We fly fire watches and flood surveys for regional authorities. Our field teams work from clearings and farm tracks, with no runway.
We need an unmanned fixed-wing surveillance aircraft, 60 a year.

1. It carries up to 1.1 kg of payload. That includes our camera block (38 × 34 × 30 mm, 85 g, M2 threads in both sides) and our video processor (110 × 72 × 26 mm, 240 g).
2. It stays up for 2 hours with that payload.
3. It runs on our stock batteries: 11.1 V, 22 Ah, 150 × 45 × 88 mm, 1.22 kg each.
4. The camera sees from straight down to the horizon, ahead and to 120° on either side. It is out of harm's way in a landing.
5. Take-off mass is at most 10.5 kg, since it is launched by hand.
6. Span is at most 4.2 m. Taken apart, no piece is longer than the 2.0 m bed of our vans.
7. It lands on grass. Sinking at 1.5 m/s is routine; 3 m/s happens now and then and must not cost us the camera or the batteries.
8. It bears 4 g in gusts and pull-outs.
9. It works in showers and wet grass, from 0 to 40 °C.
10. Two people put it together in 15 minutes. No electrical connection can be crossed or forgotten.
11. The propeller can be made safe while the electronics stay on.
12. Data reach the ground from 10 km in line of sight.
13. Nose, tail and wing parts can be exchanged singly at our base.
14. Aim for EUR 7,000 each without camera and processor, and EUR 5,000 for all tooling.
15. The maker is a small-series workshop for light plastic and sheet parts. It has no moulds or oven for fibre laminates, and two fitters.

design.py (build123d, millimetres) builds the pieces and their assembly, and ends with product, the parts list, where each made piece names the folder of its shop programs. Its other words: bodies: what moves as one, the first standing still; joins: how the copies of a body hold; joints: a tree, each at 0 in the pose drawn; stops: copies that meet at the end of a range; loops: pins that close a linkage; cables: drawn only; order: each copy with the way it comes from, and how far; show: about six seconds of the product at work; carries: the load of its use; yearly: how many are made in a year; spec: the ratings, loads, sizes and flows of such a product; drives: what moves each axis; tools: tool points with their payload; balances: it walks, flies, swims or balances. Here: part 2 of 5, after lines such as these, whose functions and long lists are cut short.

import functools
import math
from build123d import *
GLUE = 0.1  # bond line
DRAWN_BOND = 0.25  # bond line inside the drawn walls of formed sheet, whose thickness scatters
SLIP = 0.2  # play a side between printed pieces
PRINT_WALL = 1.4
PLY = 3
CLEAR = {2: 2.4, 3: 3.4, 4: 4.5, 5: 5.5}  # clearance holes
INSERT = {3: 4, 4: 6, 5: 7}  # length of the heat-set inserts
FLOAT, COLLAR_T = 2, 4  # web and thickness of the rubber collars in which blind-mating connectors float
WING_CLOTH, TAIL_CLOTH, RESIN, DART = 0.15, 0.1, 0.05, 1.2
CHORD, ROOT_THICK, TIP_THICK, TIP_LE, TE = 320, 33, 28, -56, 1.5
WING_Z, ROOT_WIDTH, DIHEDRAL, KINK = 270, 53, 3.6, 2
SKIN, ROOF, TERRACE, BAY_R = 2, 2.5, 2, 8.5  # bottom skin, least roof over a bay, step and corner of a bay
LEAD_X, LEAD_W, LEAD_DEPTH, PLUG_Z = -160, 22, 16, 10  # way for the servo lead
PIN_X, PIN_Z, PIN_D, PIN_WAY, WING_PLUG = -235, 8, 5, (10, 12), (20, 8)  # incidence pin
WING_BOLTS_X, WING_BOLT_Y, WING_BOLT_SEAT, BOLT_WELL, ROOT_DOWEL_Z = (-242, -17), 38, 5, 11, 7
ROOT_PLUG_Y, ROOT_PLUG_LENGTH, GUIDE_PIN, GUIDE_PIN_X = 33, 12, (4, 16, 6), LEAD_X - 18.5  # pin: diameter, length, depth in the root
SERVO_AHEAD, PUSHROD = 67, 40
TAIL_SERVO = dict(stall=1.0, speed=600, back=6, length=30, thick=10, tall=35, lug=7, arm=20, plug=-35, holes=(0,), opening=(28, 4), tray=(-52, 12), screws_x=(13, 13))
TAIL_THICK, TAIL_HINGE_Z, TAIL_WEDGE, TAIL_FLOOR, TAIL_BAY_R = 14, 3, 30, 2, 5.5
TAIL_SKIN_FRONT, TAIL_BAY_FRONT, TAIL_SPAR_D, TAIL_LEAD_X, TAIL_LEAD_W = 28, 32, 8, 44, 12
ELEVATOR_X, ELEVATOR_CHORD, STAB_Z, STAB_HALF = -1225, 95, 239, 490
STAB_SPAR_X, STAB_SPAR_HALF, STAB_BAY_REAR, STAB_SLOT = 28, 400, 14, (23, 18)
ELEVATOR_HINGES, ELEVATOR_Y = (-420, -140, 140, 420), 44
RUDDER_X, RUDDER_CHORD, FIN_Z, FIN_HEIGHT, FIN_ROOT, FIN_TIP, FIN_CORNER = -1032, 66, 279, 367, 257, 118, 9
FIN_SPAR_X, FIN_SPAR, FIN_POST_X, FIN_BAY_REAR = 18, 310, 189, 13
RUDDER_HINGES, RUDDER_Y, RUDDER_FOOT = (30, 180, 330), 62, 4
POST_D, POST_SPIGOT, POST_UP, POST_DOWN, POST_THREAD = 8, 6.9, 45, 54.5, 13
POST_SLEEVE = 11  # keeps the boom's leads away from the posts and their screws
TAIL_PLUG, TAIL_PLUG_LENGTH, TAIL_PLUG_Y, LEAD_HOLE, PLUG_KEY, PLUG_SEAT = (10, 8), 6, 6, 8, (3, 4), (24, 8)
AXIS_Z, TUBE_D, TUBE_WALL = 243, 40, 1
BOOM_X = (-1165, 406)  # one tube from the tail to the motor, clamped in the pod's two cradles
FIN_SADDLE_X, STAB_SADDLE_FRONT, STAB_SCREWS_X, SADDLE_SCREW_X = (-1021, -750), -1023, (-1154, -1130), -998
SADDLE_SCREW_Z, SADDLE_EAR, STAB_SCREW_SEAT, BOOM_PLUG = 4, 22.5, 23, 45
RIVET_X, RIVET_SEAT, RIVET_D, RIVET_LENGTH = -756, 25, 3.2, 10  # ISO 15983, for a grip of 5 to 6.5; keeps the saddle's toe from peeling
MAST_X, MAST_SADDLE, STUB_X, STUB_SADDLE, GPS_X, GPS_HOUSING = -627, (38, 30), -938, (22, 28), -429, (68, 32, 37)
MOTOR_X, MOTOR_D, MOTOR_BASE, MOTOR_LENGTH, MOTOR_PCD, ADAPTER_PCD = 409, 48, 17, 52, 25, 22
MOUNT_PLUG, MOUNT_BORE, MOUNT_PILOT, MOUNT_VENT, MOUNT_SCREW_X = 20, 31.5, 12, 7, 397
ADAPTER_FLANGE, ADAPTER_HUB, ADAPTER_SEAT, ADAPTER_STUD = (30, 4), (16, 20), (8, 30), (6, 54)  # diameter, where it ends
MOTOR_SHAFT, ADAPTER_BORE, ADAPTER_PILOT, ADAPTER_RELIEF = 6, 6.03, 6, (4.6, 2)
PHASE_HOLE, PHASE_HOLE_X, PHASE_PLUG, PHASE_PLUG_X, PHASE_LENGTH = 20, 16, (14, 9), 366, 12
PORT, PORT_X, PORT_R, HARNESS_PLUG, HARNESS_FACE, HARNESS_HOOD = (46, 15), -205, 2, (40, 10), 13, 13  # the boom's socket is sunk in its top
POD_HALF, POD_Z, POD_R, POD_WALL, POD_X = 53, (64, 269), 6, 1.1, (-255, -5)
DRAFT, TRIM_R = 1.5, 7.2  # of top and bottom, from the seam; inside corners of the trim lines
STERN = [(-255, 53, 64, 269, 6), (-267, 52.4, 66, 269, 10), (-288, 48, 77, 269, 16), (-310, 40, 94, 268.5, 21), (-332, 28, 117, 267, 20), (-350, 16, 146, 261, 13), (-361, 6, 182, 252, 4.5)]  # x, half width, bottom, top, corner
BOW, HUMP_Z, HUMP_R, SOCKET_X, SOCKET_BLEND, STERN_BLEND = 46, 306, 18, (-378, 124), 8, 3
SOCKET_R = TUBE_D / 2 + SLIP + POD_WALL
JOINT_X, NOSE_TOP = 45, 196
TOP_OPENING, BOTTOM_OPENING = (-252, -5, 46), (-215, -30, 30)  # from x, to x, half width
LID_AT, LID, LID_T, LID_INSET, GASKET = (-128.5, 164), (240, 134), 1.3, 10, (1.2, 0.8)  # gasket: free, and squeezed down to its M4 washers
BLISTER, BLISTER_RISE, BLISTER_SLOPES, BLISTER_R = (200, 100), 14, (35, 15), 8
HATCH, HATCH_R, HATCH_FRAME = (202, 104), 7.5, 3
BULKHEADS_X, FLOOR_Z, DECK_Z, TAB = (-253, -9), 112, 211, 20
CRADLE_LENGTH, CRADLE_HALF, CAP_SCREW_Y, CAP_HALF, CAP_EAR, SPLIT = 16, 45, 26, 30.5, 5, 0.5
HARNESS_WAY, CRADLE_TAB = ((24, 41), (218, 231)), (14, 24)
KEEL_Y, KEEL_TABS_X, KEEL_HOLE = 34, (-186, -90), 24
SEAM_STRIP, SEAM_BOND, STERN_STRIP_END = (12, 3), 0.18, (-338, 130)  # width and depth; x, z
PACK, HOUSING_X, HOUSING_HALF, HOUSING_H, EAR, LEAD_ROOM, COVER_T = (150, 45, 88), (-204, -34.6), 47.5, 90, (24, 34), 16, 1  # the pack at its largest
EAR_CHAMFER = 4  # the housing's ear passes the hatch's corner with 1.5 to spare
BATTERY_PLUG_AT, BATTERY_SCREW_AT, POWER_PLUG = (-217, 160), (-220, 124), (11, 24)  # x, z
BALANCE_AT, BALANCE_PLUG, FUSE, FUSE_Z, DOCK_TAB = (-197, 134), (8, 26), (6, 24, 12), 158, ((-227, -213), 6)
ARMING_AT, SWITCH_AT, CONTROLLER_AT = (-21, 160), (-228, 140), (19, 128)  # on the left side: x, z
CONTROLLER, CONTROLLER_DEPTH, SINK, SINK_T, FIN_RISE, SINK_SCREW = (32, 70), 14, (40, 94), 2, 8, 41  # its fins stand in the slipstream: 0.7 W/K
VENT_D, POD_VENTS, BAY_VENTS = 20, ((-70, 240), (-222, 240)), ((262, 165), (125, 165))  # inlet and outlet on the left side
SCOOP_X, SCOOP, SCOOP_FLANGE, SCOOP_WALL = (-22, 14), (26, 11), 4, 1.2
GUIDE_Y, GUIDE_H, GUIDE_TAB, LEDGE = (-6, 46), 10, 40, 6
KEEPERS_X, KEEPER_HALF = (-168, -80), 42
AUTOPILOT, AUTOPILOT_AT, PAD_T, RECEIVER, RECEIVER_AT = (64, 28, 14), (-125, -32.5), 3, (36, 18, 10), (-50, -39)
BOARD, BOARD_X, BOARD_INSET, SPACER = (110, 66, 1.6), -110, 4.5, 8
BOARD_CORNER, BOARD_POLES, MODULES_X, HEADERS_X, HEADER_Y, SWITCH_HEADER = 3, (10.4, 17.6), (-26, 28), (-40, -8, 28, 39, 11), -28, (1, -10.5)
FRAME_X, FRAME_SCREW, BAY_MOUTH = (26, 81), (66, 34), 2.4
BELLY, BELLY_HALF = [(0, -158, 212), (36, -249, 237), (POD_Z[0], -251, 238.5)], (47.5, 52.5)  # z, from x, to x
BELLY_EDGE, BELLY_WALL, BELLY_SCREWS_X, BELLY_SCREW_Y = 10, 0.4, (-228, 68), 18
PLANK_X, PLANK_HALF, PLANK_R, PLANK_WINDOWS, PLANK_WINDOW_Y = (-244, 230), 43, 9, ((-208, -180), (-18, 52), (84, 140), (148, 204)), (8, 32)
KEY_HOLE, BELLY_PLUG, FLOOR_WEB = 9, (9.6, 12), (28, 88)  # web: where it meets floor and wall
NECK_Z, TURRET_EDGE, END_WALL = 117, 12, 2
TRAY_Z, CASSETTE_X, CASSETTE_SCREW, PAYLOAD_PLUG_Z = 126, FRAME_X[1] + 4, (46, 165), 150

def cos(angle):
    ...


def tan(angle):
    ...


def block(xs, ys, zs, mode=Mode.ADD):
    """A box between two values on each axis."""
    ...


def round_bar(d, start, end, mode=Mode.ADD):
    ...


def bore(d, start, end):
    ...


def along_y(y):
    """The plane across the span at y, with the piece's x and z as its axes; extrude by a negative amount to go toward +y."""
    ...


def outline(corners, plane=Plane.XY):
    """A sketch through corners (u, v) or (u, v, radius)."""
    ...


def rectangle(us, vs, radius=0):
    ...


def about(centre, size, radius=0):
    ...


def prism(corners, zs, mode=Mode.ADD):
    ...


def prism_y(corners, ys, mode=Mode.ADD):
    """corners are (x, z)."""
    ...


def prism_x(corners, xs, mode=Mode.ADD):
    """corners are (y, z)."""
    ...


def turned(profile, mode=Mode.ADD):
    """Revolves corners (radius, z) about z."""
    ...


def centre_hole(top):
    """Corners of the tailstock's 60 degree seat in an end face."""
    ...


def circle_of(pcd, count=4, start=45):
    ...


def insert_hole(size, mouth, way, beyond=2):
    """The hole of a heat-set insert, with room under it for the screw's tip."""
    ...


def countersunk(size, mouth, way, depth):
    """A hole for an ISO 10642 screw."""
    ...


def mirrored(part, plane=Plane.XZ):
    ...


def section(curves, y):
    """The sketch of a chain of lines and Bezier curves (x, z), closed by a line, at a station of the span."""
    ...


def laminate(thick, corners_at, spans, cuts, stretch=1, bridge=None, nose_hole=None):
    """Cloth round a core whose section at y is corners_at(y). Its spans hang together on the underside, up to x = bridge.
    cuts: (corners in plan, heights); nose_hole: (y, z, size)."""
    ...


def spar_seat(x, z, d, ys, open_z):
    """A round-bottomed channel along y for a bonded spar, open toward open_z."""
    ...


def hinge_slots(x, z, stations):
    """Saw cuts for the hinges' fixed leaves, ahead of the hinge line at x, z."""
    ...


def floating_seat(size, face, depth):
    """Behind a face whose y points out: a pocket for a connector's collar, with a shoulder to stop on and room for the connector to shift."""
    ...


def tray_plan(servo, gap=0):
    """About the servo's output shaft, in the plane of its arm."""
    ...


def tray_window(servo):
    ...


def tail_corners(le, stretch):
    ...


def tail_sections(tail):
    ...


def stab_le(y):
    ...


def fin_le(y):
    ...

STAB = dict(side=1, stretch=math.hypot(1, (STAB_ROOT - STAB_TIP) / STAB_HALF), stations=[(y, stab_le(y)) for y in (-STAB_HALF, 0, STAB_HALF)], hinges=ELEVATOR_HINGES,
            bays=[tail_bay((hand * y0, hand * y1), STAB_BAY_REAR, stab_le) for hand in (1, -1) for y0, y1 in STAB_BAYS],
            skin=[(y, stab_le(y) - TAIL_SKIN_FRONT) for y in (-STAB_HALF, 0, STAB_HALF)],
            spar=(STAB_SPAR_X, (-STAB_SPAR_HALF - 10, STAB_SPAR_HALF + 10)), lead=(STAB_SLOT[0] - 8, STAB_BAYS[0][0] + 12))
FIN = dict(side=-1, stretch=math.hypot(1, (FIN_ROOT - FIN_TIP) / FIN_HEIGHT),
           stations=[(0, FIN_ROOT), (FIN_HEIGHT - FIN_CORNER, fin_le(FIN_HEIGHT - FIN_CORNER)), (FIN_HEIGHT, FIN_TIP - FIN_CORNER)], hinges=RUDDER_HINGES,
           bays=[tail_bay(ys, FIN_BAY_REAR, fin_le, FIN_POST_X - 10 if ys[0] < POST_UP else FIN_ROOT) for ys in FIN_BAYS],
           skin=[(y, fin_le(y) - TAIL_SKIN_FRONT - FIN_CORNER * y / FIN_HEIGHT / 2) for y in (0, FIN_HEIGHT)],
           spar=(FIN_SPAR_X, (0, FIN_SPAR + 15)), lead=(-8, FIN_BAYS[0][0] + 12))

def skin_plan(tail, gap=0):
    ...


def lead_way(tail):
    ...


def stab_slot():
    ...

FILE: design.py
def tail_core(tail):
    """Flat-sided with a round nose, hollowed from one side and closed there by a skin."""
    face = tail["side"] * TAIL_THICK / 2
    with BuildPart() as core:
        loft([section(curves, y) for y, curves in tail_sections(tail)], ruled=True)
        prism(skin_plan(tail), (face, face - tail["side"] * SKIN), Mode.SUBTRACT)
        for corners in (*tail["bays"], lead_way(tail)):
            prism(corners, (face, tail["side"] * TAIL_FLOOR - face), Mode.SUBTRACT)
        spar_seat(tail["spar"][0], 0, TAIL_SPAR_D, tail["spar"][1], face)
        hinge_slots(0, TAIL_HINGE_Z, tail["hinges"])
    return core.part


def make_tailplane_core():
    with BuildPart() as core:
        add(tail_core(STAB))
        prism(stab_slot(), (-TAIL_THICK, TAIL_THICK), Mode.SUBTRACT)
    return core.part


def plug_seat_plan(gap=0, foot=0):
    half, length = PLUG_SEAT[0] / 2 + gap, PLUG_SEAT[1]
    return [(TAIL_LEAD_X - half, foot), (TAIL_LEAD_X + half, foot), (TAIL_LEAD_X + half, length, TAIL_BAY_R), (TAIL_LEAD_X - half, length, TAIL_BAY_R)]


def make_fin_core():
    with BuildPart() as core:
        add(tail_core(FIN))
        prism(plug_seat_plan(GLUE), (-TAIL_THICK / 2, TAIL_THICK / 2 - TAIL_FLOOR), Mode.SUBTRACT)
        bore(POST_SPIGOT + GLUE, (FIN_POST_X, 0, 0), (FIN_POST_X, POST_UP + 1, 0))
    return core.part


def make_plug_seat():
    """Stops on the shoulders of its pocket in the fin's root, and sets the rudder's plug within 0.2 of its place, with a shoulder behind it."""
    half, wide = TAIL_THICK / 2 - TAIL_FLOOR, TAIL_PLUG[1] / 2 + GLUE
    with BuildPart() as seat:
        prism(plug_seat_plan(), (-half, half))
        block((TAIL_LEAD_X - wide, TAIL_LEAD_X + wide), (0, TAIL_PLUG_LENGTH), (-half, half), Mode.SUBTRACT)
        block((TAIL_LEAD_X - 2, TAIL_LEAD_X + 2), (0, PLUG_SEAT[1]), (-half, 1.5), Mode.SUBTRACT)  # for the lead
    return seat.part


def make_tailplane_skin():
    with BuildPart() as skin:
        prism(skin_plan(STAB, GLUE), (0, SKIN))
        prism(stab_slot(), (0, SKIN), Mode.SUBTRACT)
        with Locations(Pos(SERVO_AHEAD, ELEVATOR_Y, SKIN / 2) * Rot(180, 0, 0)):
            tray_window(TAIL_SERVO)
    return skin.part


def make_fin_skin():
    with BuildPart() as skin:
        prism(skin_plan(FIN, GLUE), (0, SKIN))
        with Locations((SERVO_AHEAD, RUDDER_Y, SKIN / 2)):
            tray_window(TAIL_SERVO)
    return skin.part


def tail_cloth(tail, le, spans, servo_y):
    face = tail["side"] * TAIL_THICK / 2
    hatch = [(SERVO_AHEAD + x, servo_y - tail["side"] * y) for x, y, _ in rectangle(*tray_plan(TAIL_SERVO, SLIP))]
    return dict(thick=TAIL_CLOTH, corners_at=lambda y: tail_corners(le(y), tail["stretch"]), spans=spans, cuts=[(hatch, (face - 1, face + 1))], stretch=tail["stretch"], bridge=STAB_SLOT[1])


STAB_CLOTH = tail_cloth(STAB, stab_le, [(-STAB_HALF, -STAB_SLOT[0]), (STAB_SLOT[0], STAB_HALF)], ELEVATOR_Y)
FIN_CLOTH = tail_cloth(FIN, fin_le, [(0, FIN_HEIGHT - FIN_CORNER)], RUDDER_Y)


def make_tailplane_laminate():
    return laminate(**STAB_CLOTH)


def make_fin_laminate():
    return laminate(**FIN_CLOTH)


def make_fin_post():
    with BuildPart() as post:
        r, spigot = POST_D / 2, POST_SPIGOT / 2
        turned([(0, -POST_DOWN), (r - 0.5, -POST_DOWN), (r, 0.5 - POST_DOWN), (r, 0), (spigot, 0), (spigot, POST_UP - 0.5), (spigot - 0.5, POST_UP), *centre_hole(POST_UP)[::-1]])
        bore(4, (0, 0, -POST_DOWN), (0, 0, POST_THREAD - POST_DOWN))
        bore(3.3, (0, 0, -POST_DOWN), (0, 0, POST_THREAD + 3 - POST_DOWN))
    return post.part


POSTS_X, FIN_LEAD = (RUDDER_X + FIN_SPAR_X, RUDDER_X + FIN_POST_X), RUDDER_X + TAIL_LEAD_X
FIN_SEAT = Plane((FIN_LEAD, 0, FIN_Z - AXIS_Z), x_dir=(0, 1, 0), z_dir=(1, 0, 0)).location  # the rudder servo's connector mates as the fin goes on
TAIL_SEAT = Pos(BOOM_X[0], TAIL_PLUG_Y, STAB_Z - AXIS_Z) * Rot(0, 0, 90)  # and the elevator servo's as the tailplane slides on


def clear_of_boom(xs, play=GLUE):
    with Locations(Pos(sum(xs) / 2, 0, 0) * Rot(0, 90, 0)):
        Cylinder(TUBE_D / 2 + play, xs[1] - xs[0], mode=Mode.SUBTRACT)


def make_fin_saddle():
    (rear, toe), top, le = FIN_SADDLE_X, FIN_Z - AXIS_Z, RUDDER_X + FIN_ROOT
    rows = [(rear, 9, top, 19.6, 10), (le - 30, 9, top, 19.6, 10), (le, 4, top, 17, 12.5), (le + 7, 4, 27, 16, 14), (toe, 4, 22.5, 11, 18)]  # x, half top, top, half foot, foot
    with BuildPart() as saddle:
        loft([outline([(-w0, z0), (w0, z0), (w0, z0 + 1.5), (w1, z1), (-w1, z1), (-w0, z0 + 1.5)], Plane.YZ.offset(x)) for x, w1, z1, w0, z0 in rows], ruled=True)
        prism_x([(-SADDLE_EAR, 0), (SADDLE_EAR, 0), (SADDLE_EAR, 9), (15, 20), (-15, 20), (-SADDLE_EAR, 9)], (SADDLE_SCREW_X - 7, SADDLE_SCREW_X + 7))
        for xs in ((SADDLE_SCREW_X + 20, POSTS_X[1] - 7), (POSTS_X[1] + 7, le - 32)):
            prism_x([(-16.4, 13), (16.4, 13), (8, top - 1.6), (-8, top - 1.6)], xs, Mode.SUBTRACT)
        round_bar(7, (RIVET_X, 0, 0), (RIVET_X, 0, RIVET_SEAT))
        clear_of_boom(FIN_SADDLE_X, 1.5 * GLUE)
        for x in POSTS_X:
            round_bar(POST_SLEEVE, (x, 0, 0), (x, 0, top))
            with BuildPart():  # the sleeve reaches the boom's floor
                round_bar(POST_SLEEVE, (x, 0, 0), (x, 0, -TUBE_D / 2))
                round_bar(TUBE_D - 2 * (TUBE_WALL + GLUE), (x - POST_SLEEVE, 0, 0), (x + POST_SLEEVE, 0, 0), Mode.INTERSECT)
        bore(RIVET_D + GLUE, (RIVET_X, 0, 0), (RIVET_X, 0, RIVET_SEAT))
        floating_seat(TAIL_PLUG, FIN_SEAT, top)
        for x in POSTS_X:
            bore(POST_D + 0.3, (x, 0, -TUBE_D / 2), (x, 0, top))
        bore(CLEAR[3], (SADDLE_SCREW_X, -SADDLE_EAR, SADDLE_SCREW_Z), (SADDLE_SCREW_X, SADDLE_EAR, SADDLE_SCREW_Z))
    return saddle.part


def make_tailplane_saddle():
    """Bonded in the tailplane's slot; slides on to the boom, whose belly stays bare."""
    half, rear, end = STAB_SLOT[0] - GLUE, ELEVATOR_X + STAB_SLOT[1] + GLUE, BOOM_X[0] - SLIP
    low, high, outer = STAB_Z - AXIS_Z - TAIL_THICK / 2, STAB_Z - AXIS_Z + TAIL_THICK / 2, TUBE_D / 2 + SLIP + PRINT_WALL
    with BuildPart() as saddle:
        round_bar(2 * outer, (STAB_SADDLE_FRONT, 0, 0), (end, 0, 0))
        with Locations(Plane((end, 0, 0), z_dir=(-1, 0, 0))):
            Cone(outer, 2, end - rear - 6, align=(Align.CENTER, Align.CENTER, Align.MIN))
        block((rear, STAB_SADDLE_FRONT), (-half, half), (low, -outer), Mode.SUBTRACT)
        prism([(STAB_SADDLE_FRONT, -half), (rear, -half, TAIL_BAY_R), (rear, half, TAIL_BAY_R), (STAB_SADDLE_FRONT, half)], (low, high))
        block((end - 4, STAB_SCREWS_X[1] + 8), (-6, 6), (0, STAB_SCREW_SEAT))
        clear_of_boom((end, STAB_SADDLE_FRONT), SLIP)
        with BuildPart(mode=Mode.SUBTRACT):
            with Locations(Plane((end, 0, 0), z_dir=(-1, 0, 0))):
                Cone(TUBE_D / 2 + SLIP, 1, 22, align=(Align.CENTER, Align.CENTER, Align.MIN))
            block((rear, end), (-half, half), (low + PRINT_WALL, outer), Mode.INTERSECT)
        prism([(end, -19), (end, 19), (end - 7, 19), (end - 26, 0), (end - 7, -19)], (low + PRINT_WALL, high - PRINT_WALL), Mode.SUBTRACT)
        block((end - 4, end), (TAIL_PLUG_Y - TAIL_PLUG[0] / 2 - 2, TAIL_PLUG_Y + TAIL_PLUG[0] / 2 + 2), (low, high - 1))  # holds the tail plug
        prism_x(about((TAIL_PLUG_Y, STAB_Z - AXIS_Z), [size + 2 * GLUE for size in TAIL_PLUG]), (end - 4, end), Mode.SUBTRACT)
        bore(LEAD_HOLE, (ELEVATOR_X + TAIL_LEAD_X, 0, STAB_Z - AXIS_Z), (ELEVATOR_X + TAIL_LEAD_X, half, STAB_Z - AXIS_Z))
        bore(TAIL_SPAR_D + 2 * GLUE, (ELEVATOR_X + STAB_SPAR_X, -half, STAB_Z - AXIS_Z), (ELEVATOR_X + STAB_SPAR_X, half, STAB_Z - AXIS_Z))
        for x in STAB_SCREWS_X:
            bore(CLEAR[4], (x, 0, 0), (x, 0, STAB_SCREW_SEAT))
    return saddle.part


def make_boom_plug():
    r, xs = TUBE_D / 2 - TUBE_WALL - GLUE, (BOOM_X[0], BOOM_X[0] + BOOM_PLUG)
    with BuildPart() as plug:
        round_bar(2 * r, (xs[0], 0, 0), (xs[1], 0, 0))
        bore(2 * (r - PRINT_WALL), (xs[0], 0, 0), (xs[1], 0, 0))
        block(xs, (-5.5, 5.5), (11, r - 1))
        round_bar(2 * r, (xs[0], 0, 0), (xs[0] + COLLAR_T + 2, 0, 0))
        block((xs[0], xs[0] + PLUG_KEY[0]), (-PLUG_KEY[1] / 2, PLUG_KEY[1] / 2), (SLIP - TUBE_D / 2, 1 - r))  # stops in the boom's notch
        floating_seat(TAIL_PLUG, TAIL_SEAT, COLLAR_T + 2)
        for x in STAB_SCREWS_X:
            insert_hole(4, (x, 0, r), (0, 0, -1), 4)
    return plug.part


def make_harness_port():
    """Bonded flush in the boom's top, so that the boom slides through the pod with its harness complete. It stands on the tube's floor; the leads leave between its cheeks."""
    half, back = HARNESS_PLUG[1] / 2 + GLUE, HARNESS_FACE - 10
    with BuildPart() as port:
        prism(about((0, 0), PORT, PORT_R), (-TUBE_D / 2, TUBE_D / 2))
        with BuildPart(mode=Mode.INTERSECT):
            round_bar(TUBE_D - 2 * (TUBE_WALL + GLUE), (-PORT[0], 0, 0), (PORT[0], 0, 0))
            with BuildPart():
                round_bar(TUBE_D - GLUE, (-PORT[0], 0, 0), (PORT[0], 0, 0))
                block((-PORT[0], PORT[0]), (-TUBE_D, TUBE_D), (0, TUBE_D), Mode.INTERSECT)
        prism(about((0, 0), [size + 2 * GLUE for size in HARNESS_PLUG]), (back, TUBE_D / 2), Mode.SUBTRACT)
        block((2 - HARNESS_PLUG[0] / 2, HARNESS_PLUG[0] / 2 - 2), (-half, half), (0, back), Mode.SUBTRACT)
        block((-PORT[0], PORT[0]), (-half, half), (-TUBE_D / 2, 0), Mode.SUBTRACT)
    return port.part


def make_phase_collar():
    """Sponge that keeps the motor's connector from rattling in the tube, and slides out of its mouth with it."""
    with BuildPart() as collar:
        round_bar(TUBE_D - 2 * TUBE_WALL + 1, (0, 0, 0), (0, PHASE_LENGTH, 0))
        prism_y(about((0, 0), PHASE_PLUG), (0, PHASE_LENGTH), Mode.SUBTRACT)
    return collar.part


def antenna_saddle(length, top):
    """Holds an SMA socket by its hexagon."""
    with BuildPart() as saddle:
        prism(about((0, 0), (length, 20), 1), (TUBE_D / 2 - 2, top))
        clear_of_boom((-length, length))
        bore(6.5, (0, 0, 0), (0, 0, top))
        with BuildSketch():
            RegularPolygon(4 + GLUE, 6, major_radius=False)
        extrude(amount=top - 2.5, mode=Mode.SUBTRACT)
    return saddle.part


def make_mast_saddle():
    return antenna_saddle(*MAST_SADDLE)


def make_stub_saddle():
    return antenna_saddle(*STUB_SADDLE)


def make_receiver_housing():
    length, width, top = GPS_HOUSING
    with BuildPart() as housing:
        prism_y([(-length / 2, 13), (length / 2, 13), (length / 2, top - 5), (length / 2 - 5, top - 4), (length / 2 - 8, top), (5 - length / 2, top), (-length / 2, top - 9)], (-width / 2, width / 2))
        block((7 - length / 2, length / 2 - 10), (PRINT_WALL - width / 2, width / 2 - PRINT_WALL), (0, top - PRINT_WALL), Mode.SUBTRACT)
        clear_of_boom((-length, length))
    return housing.part


# ---- Motor mount and propeller adapter, about z

def mount_profile():
    """Corners (radius, z) from the plug's end to the motor's seat."""
    flange, r = MOTOR_X - BOOM_X[1], TUBE_D / 2
    plug, end = r - TUBE_WALL - 0.05, -flange - MOUNT_PLUG
    return [(plug - 0.8, end), (plug, end + 0.8), (plug, -flange), (r, -flange), (r, 0)]


def make_motor_mount():
    flange, r = MOTOR_X - BOOM_X[1], TUBE_D / 2
    with BuildPart() as mount:
        turned([*mount_profile(), (MOUNT_PILOT / 2, 0), (MOUNT_PILOT / 2, -flange), (MOUNT_BORE / 2, -flange), (MOUNT_BORE / 2, -flange - MOUNT_PLUG)])
        for x, y in circle_of(MOTOR_PCD):
            bore(CLEAR[3], (x, y, 0), (x, y, -flange))
        for x, y in circle_of(MOTOR_PCD - 1, start=0):
            bore(MOUNT_VENT, (x, y, 0), (x, y, -flange))
        bore(3, (0, -r, MOUNT_SCREW_X - MOTOR_X), (0, r, MOUNT_SCREW_X - MOTOR_X))
    return mount.part


def adapter_profile():
    """Corners (radius, z) from the stud's tip to the flange's back."""
    (flange, z1), (hub, z2), (seat, z3), (stud, z4) = ((size / 2, z) for size, z in (ADAPTER_FLANGE, ADAPTER_HUB, ADAPTER_SEAT, ADAPTER_STUD))
    seat -= 0.02
    return [(stud - 0.7, z4), (stud, z4 - 0.7), (stud, z3), (seat - 0.3, z3), (seat, z3 - 0.3), (seat, z2), (hub, z2), (hub, z1), (flange - 0.5, z1), (flange, z1 - 0.5), (flange, 0)]


def make_propeller_adapter():
    with BuildPart() as adapter:
        turned([(0, ADAPTER_STUD[1]), *adapter_profile(), (0, 0)])
        turned(rectangle((ADAPTER_RELIEF[0] / 2, ADAPTER_STUD[0]), (ADAPTER_SEAT[1], ADAPTER_SEAT[1] + ADAPTER_RELIEF[1])), Mode.SUBTRACT)
        bore(ADAPTER_BORE, (0, 0, 0), (0, 0, ADAPTER_PILOT))
        for x, y in circle_of(ADAPTER_PCD):
            bore(CLEAR[3], (x, y, 0), (x, y, ADAPTER_FLANGE[1]))
    return adapter.part


# ---- Pod. Its pieces share the aircraft's axes

def ridged(half, bottom, top, radius, keel=DRAFT):
    """A section (y, z) whose top and bottom fall away from the seam by the draft."""
    fall, rise = (half * tan(angle) for angle in (DRAFT, keel))
    return [(0, bottom), (half, bottom + rise, radius), (half, top - fall, radius), (0, top), (-half, top - fall, radius), (-half, bottom + rise, radius)]


def pod_section(inset=0, top=POD_Z[1], bottom=POD_Z[0]):
    return ridged(POD_HALF - inset, bottom + inset, top - inset, POD_R - inset)


@functools.cache
def pod_body(inset):
    """The pod's outside, or with the wall as inset the room in it. Sockets, hump and nose run past their trim lines."""
    with BuildPart() as body:
        stations = []
        for k, (x, half, bottom, top, radius) in enumerate(STERN):
            before, after = STERN[max(k - 1, 0)], STERN[min(k + 1, len(STERN) - 1)]
            side, keel = (inset * math.hypot(1, (after[i] - before[i]) / (after[0] - before[0])) if 0 < k < len(STERN) - 1 else inset for i in (1, 2))
            stations.append(outline(ridged(half - side, bottom + keel, top - inset, radius - side, DRAFT * (1 + k * k / 4)), Plane.YZ.offset(x + (inset if after[0] == x else 0))))
        loft(stations)
        end = STERN[-1][0] + inset
        prism([(end, 0), (end + 3, 2 * POD_HALF), (0, 2 * POD_HALF), (0, -2 * POD_HALF), (end + 3, -2 * POD_HALF)], (0, HUMP_Z), Mode.INTERSECT)
        round_bar(2 * (SOCKET_R - inset), (SOCKET_X[0] - 8 - inset, 0, AXIS_Z), (STERN[2][0], 0, AXIS_Z))
        fillet([e for e in body.edges() if SOCKET_X[0] < e.center().X and e.geom_type != GeomType.LINE and all(abs(math.hypot(p.Y, p.Z - AXIS_Z) - SOCKET_R + inset) < 0.02 for p in (e @ 0, e @ 0.5, e @ 1))], STERN_BLEND + inset)
        prism_x(pod_section(inset), POD_X)
        with BuildPart() as bow:
            with BuildSketch(Plane.XY.offset(NOSE_TOP - 2 * POD_R)):
                with Locations((POD_X[1], 0)):
                    Ellipse(BOW - inset, POD_HALF - inset)
            extrude(amount=HUMP_Z - inset - NOSE_TOP + 2 * POD_R)
            fillet(bow.edges().sort_by(Axis.Z)[-1], HUMP_R - inset)
            prism_x(ridged(2 * POD_HALF, 0, HUMP_Z - 0.1 - inset, 0), (-CHORD, CHORD), Mode.INTERSECT)
            round_bar(2 * (SOCKET_R - inset), (0, 0, AXIS_Z), (SOCKET_X[1] + 8 + inset, 0, AXIS_Z))
            fillet([e for e in bow.edges() if e.geom_type == GeomType.BSPLINE and abs(e.center().Z - AXIS_Z) < TUBE_D * 0.6], SOCKET_BLEND + inset)
        loft([outline(pod_section(inset, NOSE_TOP), Plane.YZ.offset(x)) for x in (POD_X[1], JOINT_X + 8 + inset)])
    return body.part


def hump_cut():
    """The hump's rear half gives way to the wing."""
    return [(POD_X[1] - BOW - 20, POD_Z[1]), (POD_X[1], POD_Z[1], TRIM_R), (POD_X[1], HUMP_Z + BOW)]


def under_pod(hand):
    """On the pod's floor, which rises from the seam to each side."""
    return Pos(0, 0, POD_Z[0]) * Rot(hand * DRAFT, 0, 0)


def belly_screw(x, hand):
    return under_pod(hand) * Pos(x, hand * BELLY_SCREW_Y, 0)


@functools.cache
def half_shell():
    with BuildPart() as shell:
        add(pod_body(0))
        add(pod_body(POD_WALL), mode=Mode.SUBTRACT)
        with BuildPart(mode=Mode.SUBTRACT):  # the sheet rounds the inside of the hump's foot
            foot = Pos(POD_X[1], 0, NOSE_TOP - POD_WALL) * Rot(-DRAFT, 0, 0)
            for z, spread in ((-0.3, 1.5), (1.4, -0.2)):
                with BuildSketch(Plane(foot).offset(z)):
                    Ellipse(BOW - POD_WALL + spread, POD_HALF - POD_WALL + spread)
            loft()
            block((0, JOINT_X), (-1, POD_HALF - POD_R + 1.5), (0, HUMP_Z), Mode.INTERSECT)
        block(SOCKET_X, (0, 2 * POD_HALF), (0, 2 * HUMP_Z), Mode.INTERSECT)
        block((JOINT_X, SOCKET_X[1]), (0, 2 * POD_HALF), (0, NOSE_TOP + 4), Mode.SUBTRACT)
        block(TOP_OPENING[:2], (0, TOP_OPENING[2]), (POD_Z[1] - 8, 2 * HUMP_Z), Mode.SUBTRACT)
        prism_y(hump_cut(), (0, 2 * POD_HALF), Mode.SUBTRACT)
        block(BOTTOM_OPENING[:2], (0, BOTTOM_OPENING[2]), (POD_Z[0] - 5, POD_Z[0] + 5), Mode.SUBTRACT)
        with Locations(belly_screw(BELLY_SCREWS_X[0], 1)):
            bore(CLEAR[4], (0, 0, -1), (0, 0, 5))
        split(bisect_by=along_y(GLUE / 2), keep=Keep.BOTTOM)  # the seam's bond line
    return shell.part


def lid_screws(centre=LID_AT):
    return [c[:2] for c in about(centre, (LID[0] - 2 * LID_INSET, LID[1] - 2 * LID_INSET))]


def left_windows():
    """For the arming socket and the motor controller."""
    return [about(ARMING_AT, [size + 5 for size in POWER_PLUG], TRIM_R), about(CONTROLLER_AT, [size + 1 for size in CONTROLLER], TRIM_R)]


def sink_screws():
    return [(CONTROLLER_AT[0], CONTROLLER_AT[1] + way * SINK_SCREW) for way in (1, -1)]


LEFT_HOLES = [(SWITCH_AT, 6.2), *((at, CLEAR[3]) for at in sink_screws())]


def make_left_pod_shell():
    with BuildPart() as shell:
        add(half_shell())
        for corners in left_windows():
            prism_y(corners, (POD_HALF - 5, POD_HALF), Mode.SUBTRACT)
        for (x, z), size in (*LEFT_HOLES, *((at, VENT_D) for at in POD_VENTS)):
            bore(size, (x, POD_HALF - 5, z), (x, POD_HALF, z))
    return shell.part


def make_right_pod_shell():
    with BuildPart() as shell:
        add(mirrored(half_shell()))
        prism_y(about(LID_AT, HATCH, HATCH_R), (-POD_HALF, 5 - POD_HALF), Mode.SUBTRACT)
        for x, z in lid_screws():
            bore(CLEAR[4], (x, -POD_HALF, z), (x, 5 - POD_HALF, z))
    return shell.part


def seam_strip(xs, zs, inward):
    """Bonded along the inside of the seam, it sets the halves flush and ties them."""
    with BuildPart() as strip:
        for half, depth, mode in ((SEAM_STRIP[0] / 2, SEAM_BOND, Mode.ADD), (SEAM_STRIP[0], SEAM_STRIP[1], Mode.SUBTRACT)):
            with BuildPart(mode=mode):
                with Locations(Vector(inward).normalized() * depth):
                    add(pod_body(POD_WALL))
                block((xs[0] - half, xs[1] + half), (-half, half), (zs[0] - half, zs[1] + half), Mode.INTERSECT)
        block(xs, (-POD_HALF, POD_HALF), zs, Mode.INTERSECT)
    return strip.part


def make_stern_strip():
    return seam_strip((STERN_STRIP_END[0], POD_X[0] - 1), (POD_Z[0], STERN_STRIP_END[1]), (1, 0, 1))


def make_back_strip():
    return seam_strip((STERN[3][0], POD_X[0] - 1), (POD_Z[1] - 5, POD_Z[1]), (0, 0, -1))


def make_hump_strip():
    return seam_strip((POD_X[1] + 1, POD_X[1] + BOW), (HUMP_Z - 30, HUMP_Z), (-1, 0, -1))


def make_air_scoop():
    """Stands over a vent: its mouth faces forward on an inlet and aft on an outlet."""
    (tail, mouth), (width, rise) = SCOOP_X, SCOOP
    with BuildPart() as scoop:
        prism([(mouth, 0), (mouth, rise), (0, rise, 12), (tail, 0)], (-width / 2, width / 2))
        half = width / 2 + SCOOP_FLANGE
        prism_y([(mouth, -half), (mouth, half), (tail - 2, half, 4), (tail - 2, -half, 4)], (0, SCOOP_WALL))
        prism([(mouth, SCOOP_WALL), (mouth, rise - SCOOP_WALL), (0.3, rise - SCOOP_WALL, 12 - SCOOP_WALL), (tail + 5.2, SCOOP_WALL)], (SCOOP_WALL - width / 2, width / 2 - SCOOP_WALL), Mode.SUBTRACT)
        bore(VENT_D, (0, 0, 0), (0, SCOOP_WALL, 0))
    return scoop.part


INNER = POD_HALF - POD_WALL - GLUE  # half width of what is bonded into the shell
SHELF_X = (BULKHEADS_X[0] + PLY, BULKHEADS_X[1])
CRADLES_X = (SHELF_X[0] + CRADLE_LENGTH / 2, SHELF_X[1] - CRADLE_LENGTH / 2)
FLOOR_TOP, DECK_TOP, DOCK_Y = FLOOR_Z + PLY, DECK_Z + PLY, EAR[1] - HOUSING_HALF
GUIDES_X = (HOUSING_X[0] - SLIP - PLY, HOUSING_X[1] + SLIP)
BOARD_HOLES = [c[:2] for c in about((0, 0), (BOARD[0] - 2 * BOARD_INSET, BOARD[1] - 2 * BOARD_INSET))]


def bonded_section(top):
    """Of a frame in the shell."""
    return ridged(INNER, POD_Z[0] + POD_WALL + DRAWN_BOND, top - POD_WALL - DRAWN_BOND, POD_R - 1)


def make_bulkhead():
    with BuildPart() as bulkhead:
        prism_x(bonded_section(POD_Z[1] - 0.3), (0, PLY))
        bore(TUBE_D + 2 * SLIP, (0, 0, AXIS_Z), (PLY, 0, AXIS_Z))
        prism_x(rectangle((2 - KEEL_Y, KEEL_Y - 2), (POD_Z[0] + 8, FLOOR_Z - 6), 6), (0, PLY), Mode.SUBTRACT)
        for hand in (1, -1):
            prism_x(rectangle((hand * 18, hand * 43), (FLOOR_TOP + 8, DECK_Z - 8), 8), (0, PLY), Mode.SUBTRACT)
            prism_x(rectangle([hand * y for y in HARNESS_WAY[0]], HARNESS_WAY[1], 4), (0, PLY), Mode.SUBTRACT)
        for z in (FLOOR_Z, DECK_Z):
            block((0, PLY), (-TAB / 2 - GLUE, TAB / 2 + GLUE), (z - GLUE, z + PLY + GLUE), Mode.SUBTRACT)
    return bulkhead.part


def shelf(windows):
    """A plywood shelf between the bulkheads, with a tab at each end."""
    with BuildPart() as part:
        block(SHELF_X, (HATCH_FRAME - INNER, INNER), (0, PLY))
        block((SHELF_X[0] - PLY, SHELF_X[1] + PLY), (-TAB / 2, TAB / 2), (0, PLY))
        for xs, ys in windows:
            prism(rectangle(xs, ys, 5), (0, PLY), Mode.SUBTRACT)
    return part.part


def slot(xs, ys):
    """For a bonded tab."""
    block(*((min(ends) - GLUE, max(ends) + GLUE) for ends in (xs, ys)), (0, PLY), Mode.SUBTRACT)


def make_battery_floor():
    with BuildPart() as floor:
        add(shelf([((-243, -210), (8, 31)), ((-150, -114), (-30, 30)), ((-106, -70), (-30, 30)), ((ARMING_AT[0] - 6, ARMING_AT[0] + 6), (4, 17))]))
        for x in GUIDES_X:
            slot((x, x + PLY), ((sum(GUIDE_Y) - GUIDE_TAB) / 2, (sum(GUIDE_Y) + GUIDE_TAB) / 2))
        for x in KEEL_TABS_X:
            for hand in (1, -1):
                slot((x - TAB / 2, x + TAB / 2), (hand * KEEL_Y, hand * (KEEL_Y + PLY)))
        slot(DOCK_TAB[0], (DOCK_Y, DOCK_Y + DOCK_TAB[1]))
        for x, y in BOARD_HOLES:
            countersunk(3, (BOARD_X + x, y, PLY), (0, 0, -1), PLY)
    return floor.part


def make_keel():
    """Stands over a side wall of the belly pad, and takes the landing to the battery floor and the bulkheads."""
    foot = POD_Z[0] + POD_WALL + (KEEL_Y + PLY) * tan(DRAFT) + GLUE
    with BuildPart() as keel:
        block(SHELF_X, (0, PLY), (foot, FLOOR_Z))
        for x in KEEL_TABS_X:
            block((x - TAB / 2, x + TAB / 2), (0, PLY), (FLOOR_Z, FLOOR_TOP))
        with BuildSketch(Plane.XZ):
            with Locations((sum(SHELF_X) / 2, (foot + FLOOR_Z) / 2)):
                with GridLocations(KEEL_HOLE + 14, 0, 6, 1):
                    Circle(KEEL_HOLE / 2)
        extrude(amount=-PLY, mode=Mode.SUBTRACT)
    return keel.part


def make_avionics_deck():
    with BuildPart() as deck:
        add(shelf([((-227, -180), (-6, 15)), ((-155, -92), (-12, 14)), ((-68, -34), (-20, 18))]))
        for x in CRADLES_X:
            for hand in (1, -1):
                slot((x - CRADLE_LENGTH / 2, x + CRADLE_LENGTH / 2), [hand * y for y in CRADLE_TAB])
        for x in KEEPERS_X:
            slot((x, x + PLY), (-TAB / 2, TAB / 2))
    return deck.part


def make_battery_keeper():
    """Hangs under the deck and holds the battery housing down; it tapers toward the hatch."""
    low = FLOOR_TOP + HOUSING_H + COVER_T + SLIP - DECK_Z
    with BuildPart() as keeper:
        prism_x([(-KEEPER_HALF, 0), (-KEEPER_HALF, low + 2), (8 - KEEPER_HALF, low), (KEEPER_HALF, low), (KEEPER_HALF, 0)], (0, PLY))
        block((0, PLY), (-TAB / 2, TAB / 2), (0, PLY))
    return keeper.part

def make_battery_guide():
    with BuildPart() as guide:
        prism_x([(GUIDE_Y[0], 0), (GUIDE_Y[1], 0), (GUIDE_Y[1], GUIDE_H, 2), (GUIDE_Y[0], GUIDE_H, 6)], (0, PLY))
        block((0, PLY), ((sum(GUIDE_Y) - GUIDE_TAB) / 2, (sum(GUIDE_Y) + GUIDE_TAB) / 2), (-PLY, 0))
    return guide.part


def make_tube_cradle():
    """Carries the boom and, on its two posts, the wing. The origin is on the boom's axis."""
    xs, top, post = (-CRADLE_LENGTH / 2, CRADLE_LENGTH / 2), WING_Z - AXIS_Z, CAP_HALF + 0.5
    with BuildPart() as cradle:
        block(xs, (-CRADLE_HALF, CRADLE_HALF), (DECK_TOP - AXIS_Z, top))
        block(xs, (-post, post), (-SPLIT, top), Mode.SUBTRACT)
        clear_of_boom(xs, 0)
        for hand in (1, -1):
            prism_x(rectangle([hand * y for y in HARNESS_WAY[0]], [z - AXIS_Z for z in HARNESS_WAY[1]], 4), xs, Mode.SUBTRACT)
            prism_x(rectangle((hand * (post + 3), hand * (CRADLE_HALF - 3)), (-8, top - 13), 3), xs, Mode.SUBTRACT)
            block(xs, [hand * y for y in CRADLE_TAB], (DECK_Z - AXIS_Z, DECK_TOP - AXIS_Z))
            insert_hole(3, (0, hand * CAP_SCREW_Y, -SPLIT), (0, 0, -1))
            insert_hole(5, (0, hand * WING_BOLT_Y, top), (0, 0, -1))
    return cradle.part


def make_tube_cap():
    xs, top = (-CRADLE_LENGTH / 2, CRADLE_LENGTH / 2), TUBE_D / 2 + 6
    with BuildPart() as cap:
        round_bar(TUBE_D + 6, (xs[0], 0, 0), (xs[1], 0, 0))
        block(xs, (-CAP_HALF, CAP_HALF), (SPLIT, SPLIT + CAP_EAR))
        block(xs, (-5, 5), (0, top))
        block(xs, (-CAP_HALF, CAP_HALF), (-TUBE_D, SPLIT), Mode.SUBTRACT)
        clear_of_boom(xs, 0)
        bore(3 + GLUE, (0, 0, 0), (0, 0, top))  # for the pin that keeps the tube from turning
        for hand in (1, -1):
            bore(CLEAR[3], (0, hand * CAP_SCREW_Y, 0), (0, hand * CAP_SCREW_Y, SPLIT + CAP_EAR))
    return cap.part


ROOT_SEATS = [Pos(LEAD_X, hand * ROOT_PLUG_Y, WING_Z) * Rot(90, 0, 0) for hand in (1, -1)]  # the wing's two plugs mate as it is set down


def make_wing_dock():
    """Stands on the deck and is bonded to both shells. Its heads carry the wing's floating sockets; the wing's pins enter its cones before the plugs meet them."""
    web, top, head = (GUIDE_PIN_X - 4.5, GUIDE_PIN_X + 4.5), WING_Z - SLIP, WING_PLUG[1] / 2 + FLOAT + 2
    front, under = LEAD_X + WING_PLUG[0] / 2 + FLOAT + 2, WING_Z - 2 * COLLAR_T
    side = [(14, DECK_TOP), (19.5, 222), (19.5, 228), (23, 231), (INNER, 231), (INNER, 261), (ROOT_PLUG_Y + head + 3, 261), (ROOT_PLUG_Y + head, top), (ROOT_PLUG_Y - head, top), (TUBE_D / 2 + 1, AXIS_Z)]
    with BuildPart() as dock:
        prism_x([*side, *((-y, z) for y, z in side[::-1])], web)
        bore(TUBE_D + 2, (web[0], 0, AXIS_Z), (web[1], 0, AXIS_Z))
        for hand, seat in zip((1, -1), ROOT_SEATS):
            y = hand * ROOT_PLUG_Y
            prism_y([(web[1], under - 14), (front, under), (front, top), (web[1], top)], (y - head, y + head))
            block((web[1], front), (y - head + PRINT_WALL, y + head - PRINT_WALL), (DECK_TOP, under), Mode.SUBTRACT)
            floating_seat(WING_PLUG, seat, 2 * COLLAR_T)
            prism_x(rectangle((hand * 28, hand * 47), (235, 247), 3), web, Mode.SUBTRACT)
            bore(GUIDE_PIN[0] + 1, (GUIDE_PIN_X, y, top), (GUIDE_PIN_X, y, WING_Z - GUIDE_PIN[1] + GUIDE_PIN[2] - 1))
            with Locations(Plane((GUIDE_PIN_X, y, top), z_dir=(0, 0, -1))):
                Cone(3.8, GUIDE_PIN[0] / 2, 1.8, align=(Align.CENTER, Align.CENTER, Align.MIN), mode=Mode.SUBTRACT)
    return dock.part


def make_hatch_frame():
    with BuildPart() as frame:
        block((SHELF_X[0] + 1, SHELF_X[1] - 0.5), (-INNER, HATCH_FRAME - INNER), (LID_AT[1] - LID[1] / 2 + 2, LID_AT[1] + LID[1] / 2 - 2))
        prism_y(about(LID_AT, HATCH, HATCH_R), (-INNER, 0), Mode.SUBTRACT)
        block((LID_AT[0] - HATCH[0] / 2, LID_AT[0] + HATCH[0] / 2), (-INNER, HATCH_FRAME + LEDGE - INNER), (FLOOR_Z - PLY, FLOOR_Z - GLUE))  # carries the battery floor's edge
        for x, z in lid_screws():
            round_bar(10, (x, -INNER, z), (x, INSERT[4] - INNER, z))
            insert_hole(4, (x, -INNER, z), (0, 1, 0))
    return frame.part


def blister(inset):
    """The lid's swelling toward -y, from its inner face; with the lid's thickness as inset, the hollow in it."""
    def side(size, slope):
        halves = [(size / 2 - inset / cos(slope) - (up - LID_T) * tan(slope), up) for up in (0, LID_T + BLISTER_RISE - inset)]
        return [*((half, -up) for half, up in halves), *((-half, -up) for half, up in halves[::-1])]

    with BuildPart() as part:
        prism(side(BLISTER[0], BLISTER_SLOPES[0]), (-LID[1], LID[1]))
        prism_x([(y, z) for z, y in side(BLISTER[1], BLISTER_SLOPES[1])], (-LID[0], LID[0]), Mode.INTERSECT)
        fillet([e for e in part.edges() if e.center().Y < -1], BLISTER_R - inset)
    return part.part


def make_battery_lid():
    with BuildPart() as lid:
        prism_y(about((0, 0), LID), (-LID_T, 0))
        add(blister(0))
        add(blister(LID_T), mode=Mode.SUBTRACT)
        for x, z in lid_screws((0, 0)):
            bore(CLEAR[4], (x, 0, z), (x, -LID_T, z))
    return lid.part


def make_lid_gasket():
    with BuildPart() as gasket:
        prism_y(about((0, 0), (LID[0] - 2, LID[1] - 2), 2), (-GASKET[0], 0))
        prism_y(about((0, 0), HATCH, HATCH_R), (-GASKET[0], 0), Mode.SUBTRACT)
        for x, z in lid_screws((0, 0)):
            bore(9.4, (x, 0, z), (x, -GASKET[0], z))
    return gasket.part


def housing_plan(inset=0):
    """A box for the two packs, with an ear behind it for the socket."""
    (rear, front), half, ear = HOUSING_X, HOUSING_HALF - inset, HOUSING_X[0] - EAR[0] + inset
    return [(ear, -half), (front - inset, -half), (front - inset, half), (rear + inset, half), (rear + inset, DOCK_Y - inset), (ear, DOCK_Y - inset)]


COVER_SCREWS = [(HOUSING_X[1] + 2, HOUSING_HALF - 8), (HOUSING_X[1] + 2, 8 - HOUSING_HALF), (HOUSING_X[0] + 4, HOUSING_HALF - 4), (HOUSING_X[0] - EAR[0] + 4, 4 - HOUSING_HALF)]


def plug_window_y(at, size, ys):
    prism_y(about(at, [s + 2 * GLUE for s in size]), ys, Mode.SUBTRACT)


def make_battery_housing():
    top, (screw_x, screw_z), middle = FLOOR_TOP + HOUSING_H, BATTERY_SCREW_AT, sum(HOUSING_X) / 2
    with BuildPart() as housing:
        prism(housing_plan(), (FLOOR_TOP, top))
        prism(housing_plan(PRINT_WALL), (FLOOR_TOP + PRINT_WALL, top), Mode.SUBTRACT)
        block((HOUSING_X[0] + LEAD_ROOM - 0.6, HOUSING_X[0] + LEAD_ROOM + PRINT_WALL), (-HOUSING_HALF, HOUSING_HALF), (FLOOR_TOP, FLOOR_TOP + 10))  # the packs' stop
        block((HOUSING_X[0] - EAR[0], screw_x + 5), (-HOUSING_HALF, DOCK_Y), (FLOOR_TOP, screw_z + 6))
        for x, y in COVER_SCREWS[:2]:
            prism_y([(HOUSING_X[1], top - 18), (x + 3.2, top - 10), (x + 3.2, top), (HOUSING_X[1], top)], (y - 3.5, y + 3.5))
        for x, y in COVER_SCREWS[2:]:
            round_bar(7, (x, y, FLOOR_TOP), (x, y, top))
        for x, y in COVER_SCREWS:
            bore(2.3, (x, y, top), (x, y, top - 9.5))
        chamfer(housing.edges().filter_by(Axis.Y).group_by(Axis.Z)[0].sort_by(Axis.X)[0], EAR_CHAMFER)
        prism_x([(-HOUSING_HALF, FLOOR_TOP + 12), (-HOUSING_HALF - 15, FLOOR_TOP + 28), (-HOUSING_HALF - 15, top - 18, 6), (-HOUSING_HALF, top - 14)], (middle - 2, middle + 2))  # grip
        bore(CLEAR[4], (screw_x, -HOUSING_HALF, screw_z), (screw_x, DOCK_Y, screw_z))
        for at, size, (face, back) in ((BATTERY_PLUG_AT, POWER_PLUG, (DOCK_Y, DOCK_Y - 3)), (BALANCE_AT, BALANCE_PLUG, (-HOUSING_HALF, 3 - HOUSING_HALF))):
            x, z = at
            low, high = z - size[1] / 2 - 2, z + size[1] / 2 + 2
            prism_x([(face, low - 3), (back, low), (back, high), (face, high)], (x - size[0] / 2 - 2, x + size[0] / 2 + 2))  # a seat for each socket
            plug_window_y(at, size, sorted((face, back)))
    return housing.part


def make_battery_pad():
    """Between the packs: keeps them tight and gives as they swell."""
    with BuildPart() as pad:
        prism_y(about((0, 0), (PACK[0] - 10, PACK[2] - 10), 4), (-PAD_T, 0))
    return pad.part


def make_housing_cover():
    with BuildPart() as cover:
        prism(housing_plan(), (0, COVER_T))
        for x, y in COVER_SCREWS[:2]:
            block((HOUSING_X[1], x + 3.6), (y - 4, y + 4), (0, COVER_T))
        for x, y in COVER_SCREWS:
            bore(3.2, (x, y, 0), (x, y, COVER_T))
    return cover.part


DOCK_SEAT = Pos(BATTERY_PLUG_AT[0], DOCK_Y, BATTERY_PLUG_AT[1]) * Rot(0, 0, 180)


def make_battery_dock():
    """Holds the plug that the housing's socket meets as it slides in, and the insert for its screw."""
    (screw_x, screw_z), ear = BATTERY_SCREW_AT, HOUSING_X[0] - EAR[0]
    with BuildPart() as dock:
        block((ear - 2, HOUSING_X[0] - 3.5), (DOCK_Y, DOCK_Y + 2.5), (FLOOR_TOP, DECK_Z))
        block((ear - 2, ear), (DOCK_Y, DOCK_Y + 16), (FLOOR_TOP, DECK_Z))
        block((ear, screw_x + 6), (DOCK_Y, DOCK_Y + 16), (FLOOR_TOP, screw_z + 6))
        block(DOCK_TAB[0], (DOCK_Y, DOCK_Y + DOCK_TAB[1]), (FLOOR_Z, FLOOR_TOP))
        prism_y(about(BATTERY_PLUG_AT, [size + 2 * FLOAT + 4 for size in POWER_PLUG]), (DOCK_Y, DOCK_Y + 8))
        floating_seat(POWER_PLUG, DOCK_SEAT, 8)
        insert_hole(4, (screw_x, DOCK_Y, screw_z), (0, 1, 0))
    return dock.part


def make_autopilot_pad():
    with BuildPart() as pad:
        prism(about((0, 0), (AUTOPILOT[0] - 4, AUTOPILOT[1] - 4), 4), (0, PAD_T))
    return pad.part


def make_power_board():
    with BuildPart() as board:
        prism(about((0, 0), BOARD[:2], BOARD_CORNER), (0, BOARD[2]))
        for x, y in BOARD_HOLES:
            bore(3.2, (x, y, 0), (x, y, BOARD[2]))
    return board.part


def make_belly_nut_block():
    """Bonded across the seam of the pod's floor and to the rear bulkhead, with the inserts for the belly pod's rear screws."""
    floor, half, land = POD_Z[0] + POD_WALL + GLUE, BELLY_SCREW_Y + 7, 5  # the land along the seam sets the bond line
    underside = [(y, floor + y * tan(DRAFT) + relief) for y, relief in ((land, 0), (land + 2, DRAWN_BOND), (half, DRAWN_BOND))]
    side = [*underside, (half, floor + 9)]
    with BuildPart() as part:
        prism_x([(0, floor), *side, *((-y, z) for y, z in side[::-1])], (SHELF_X[0] - BELLY_SCREWS_X[0], 8))
        for hand in (1, -1):
            with Locations(belly_screw(0, hand)):
                insert_hole(4, (0, 0, 0), (0, 0, 1), 5)
    return part.part


def nose_screw(hand):
    """On the payload bay's top, square to it."""
    return Pos(0, 0, NOSE_TOP) * Rot(-hand * DRAFT, 0, 0) * Pos(FRAME_SCREW[0], hand * FRAME_SCREW[1], 0)


PAYLOAD_SEAT = Pos(FRAME_X[1], 0, PAYLOAD_PLUG_Z) * Rot(0, 0, -90)


def make_nose_frame():
    """A sleeve, bonded into the pod and to its front bulkhead. The payload bay slides on to its spigot, and is screwed to it above and below."""
    bay, web, root, (sink_x, sink_z) = BAY_MOUTH + SLIP, FRAME_X[1] - END_WALL, BULKHEADS_X[1] + PLY, CONTROLLER_AT
    with BuildPart() as frame:
        sleeve, spigot, lead_in = bonded_section(NOSE_TOP), pod_section(bay, NOSE_TOP), pod_section(bay + 0.7, NOSE_TOP)
        wide, narrow = pod_section(2 * PRINT_WALL + SLIP, NOSE_TOP), pod_section(bay + PRINT_WALL, NOSE_TOP)
        for rows, mode in ((((root, sleeve), (JOINT_X - 2, sleeve), (JOINT_X, spigot), (FRAME_X[1] - 1, spigot), (FRAME_X[1], lead_in)), Mode.ADD),
                           (((root, wide), (JOINT_X - 5, wide), (JOINT_X - 3, narrow), (web, narrow)), Mode.SUBTRACT)):
            loft([outline(corners, Plane.YZ.offset(x)) for x, corners in rows], ruled=True, mode=mode)
        prism_y([(root, NOSE_TOP - 30), (FRAME_X[0], NOSE_TOP - 8), (FRAME_X[0], NOSE_TOP), (root, NOSE_TOP)], (-POD_HALF, POD_HALF), Mode.SUBTRACT)  # open to the hump
        block((root, sink_x + CONTROLLER[0] / 2 + 1), (INNER - 5, POD_HALF), (sink_z - CONTROLLER[1] / 2 - 0.5, sink_z + CONTROLLER[1] / 2 + 0.5), Mode.SUBTRACT)  # for the motor controller
        for x, z in sink_screws():
            prism([(x - 4.5, INNER - 1), (x - 4.5, INNER - 7), (x + 4.5, INNER - 7), (x + 11, INNER - 1)], (z - 4.5, z + 4.5))
            insert_hole(3, (x, INNER, z), (0, -1, 0), 3)
        block((BELLY_SCREWS_X[1] - 7, web), (-BELLY_SCREW_Y - 7, BELLY_SCREW_Y + 7), (POD_Z[0] + bay + 1, POD_Z[0] + 11))  # sill
        for hand in (1, -1):
            block((FRAME_SCREW[0] - 6, web), (hand * (FRAME_SCREW[1] - 5), hand * (FRAME_SCREW[1] + 5)), (NOSE_TOP - 10, NOSE_TOP - bay - 1.5))
            with Locations(nose_screw(hand)):
                insert_hole(3, (0, 0, 0), (0, 0, -1), 6)
            with Locations(belly_screw(BELLY_SCREWS_X[1], hand)):
                insert_hole(4, (0, 0, 0), (0, 0, 1), 6)
        prism_x(rectangle((-40, 40), (POD_Z[0] + 16, PAYLOAD_PLUG_Z - 16), 10), (web, FRAME_X[1]), Mode.SUBTRACT)
        prism_x(about((0, PAYLOAD_PLUG_Z), [size + 2 * FLOAT + 4 for size in WING_PLUG]), (web - COLLAR_T, web))
        floating_seat(WING_PLUG, PAYLOAD_SEAT, END_WALL + COLLAR_T)
    return frame.part


# ---- Belly pod: a hollow pad of expanded polypropylene, 20 kg/m3, in a skin of aramid cloth and flexible urethane.

def belly_profile(inset, top=POD_Z[0]):
    """Corners (x, z) of the outside, or of the room in it, from the stern round the skid to the bow."""
    (z0, a0, b0), (z1, a1, b1), (z2, a2, b2) = BELLY
    rear, front, share = math.atan2(z1 - z0, a0 - a1), math.atan2(z1 - z0, b1 - b0), (top - z1) / (z2 - z1)
    return [(a1 + (a2 - a1) * share + inset, top), (a1 + inset, z1 + inset * math.tan(math.pi / 4 - rear / 2)), (a0 + inset * math.tan(rear / 2), z0 + inset),
            (b0 - inset * math.tan(front / 2), z0 + inset), (b1 - inset, z1 + inset * math.tan(math.pi / 4 - front / 2)), (b1 + (b2 - b1) * share - inset, top)]


def belly_half(z, inset):
    return BELLY_HALF[0] + (BELLY_HALF[1] - BELLY_HALF[0]) * z / POD_Z[0] - inset


def belly_body(inset, top=POD_Z[0]):
    with BuildPart() as body:
        prism_y(belly_profile(inset, top), (-POD_HALF - 5, POD_HALF + 5))
        prism_x([(hand * belly_half(z, inset), z) for hand, z in ((-1, top), (-1, -1), (1, -1), (1, top))], (-CHORD, CHORD), Mode.INTERSECT)
        fillet([e for e in body.edges() if e.center().Z < top - 1], BELLY_EDGE - inset)
    return body.part


def belly_screws():
    return [belly_screw(x, hand) for x in BELLY_SCREWS_X for hand in (1, -1)]


def make_belly_shell():
    with BuildPart() as shell:
        add(belly_body(0, POD_Z[0] - SLIP))
        add(belly_body(BELLY_WALL), mode=Mode.SUBTRACT)
        with Locations(*belly_screws()):
            bore(KEY_HOLE, (0, 0, -POD_Z[0] - 1), (0, 0, -10))
    return shell.part


def make_belly_plank():
    """Lies flat against the floors of pod and payload bay, under a keel. The two meet at the seam and shut the opening under the power board; the rear window lets the pad's air out."""
    (rear, front), seam = PLANK_X, GLUE / 2
    with BuildPart() as plank:
        prism([(rear, seam), (front, seam), (front, PLANK_HALF, PLANK_R), (rear, PLANK_HALF, PLANK_R)], (-PLY, 0))
        for xs in PLANK_WINDOWS:
            prism(rectangle(xs, PLANK_WINDOW_Y, 5), (-PLY, 0), Mode.SUBTRACT)
        for x in BELLY_SCREWS_X:
            bore(CLEAR[4], (x, BELLY_SCREW_Y, -PLY), (x, BELLY_SCREW_Y, 0))
    return plank.part


def pod_floor(y, under=0):
    """Height of the pod's floor, or of a face so far under it."""
    return POD_Z[0] + abs(y) * tan(DRAFT) - under
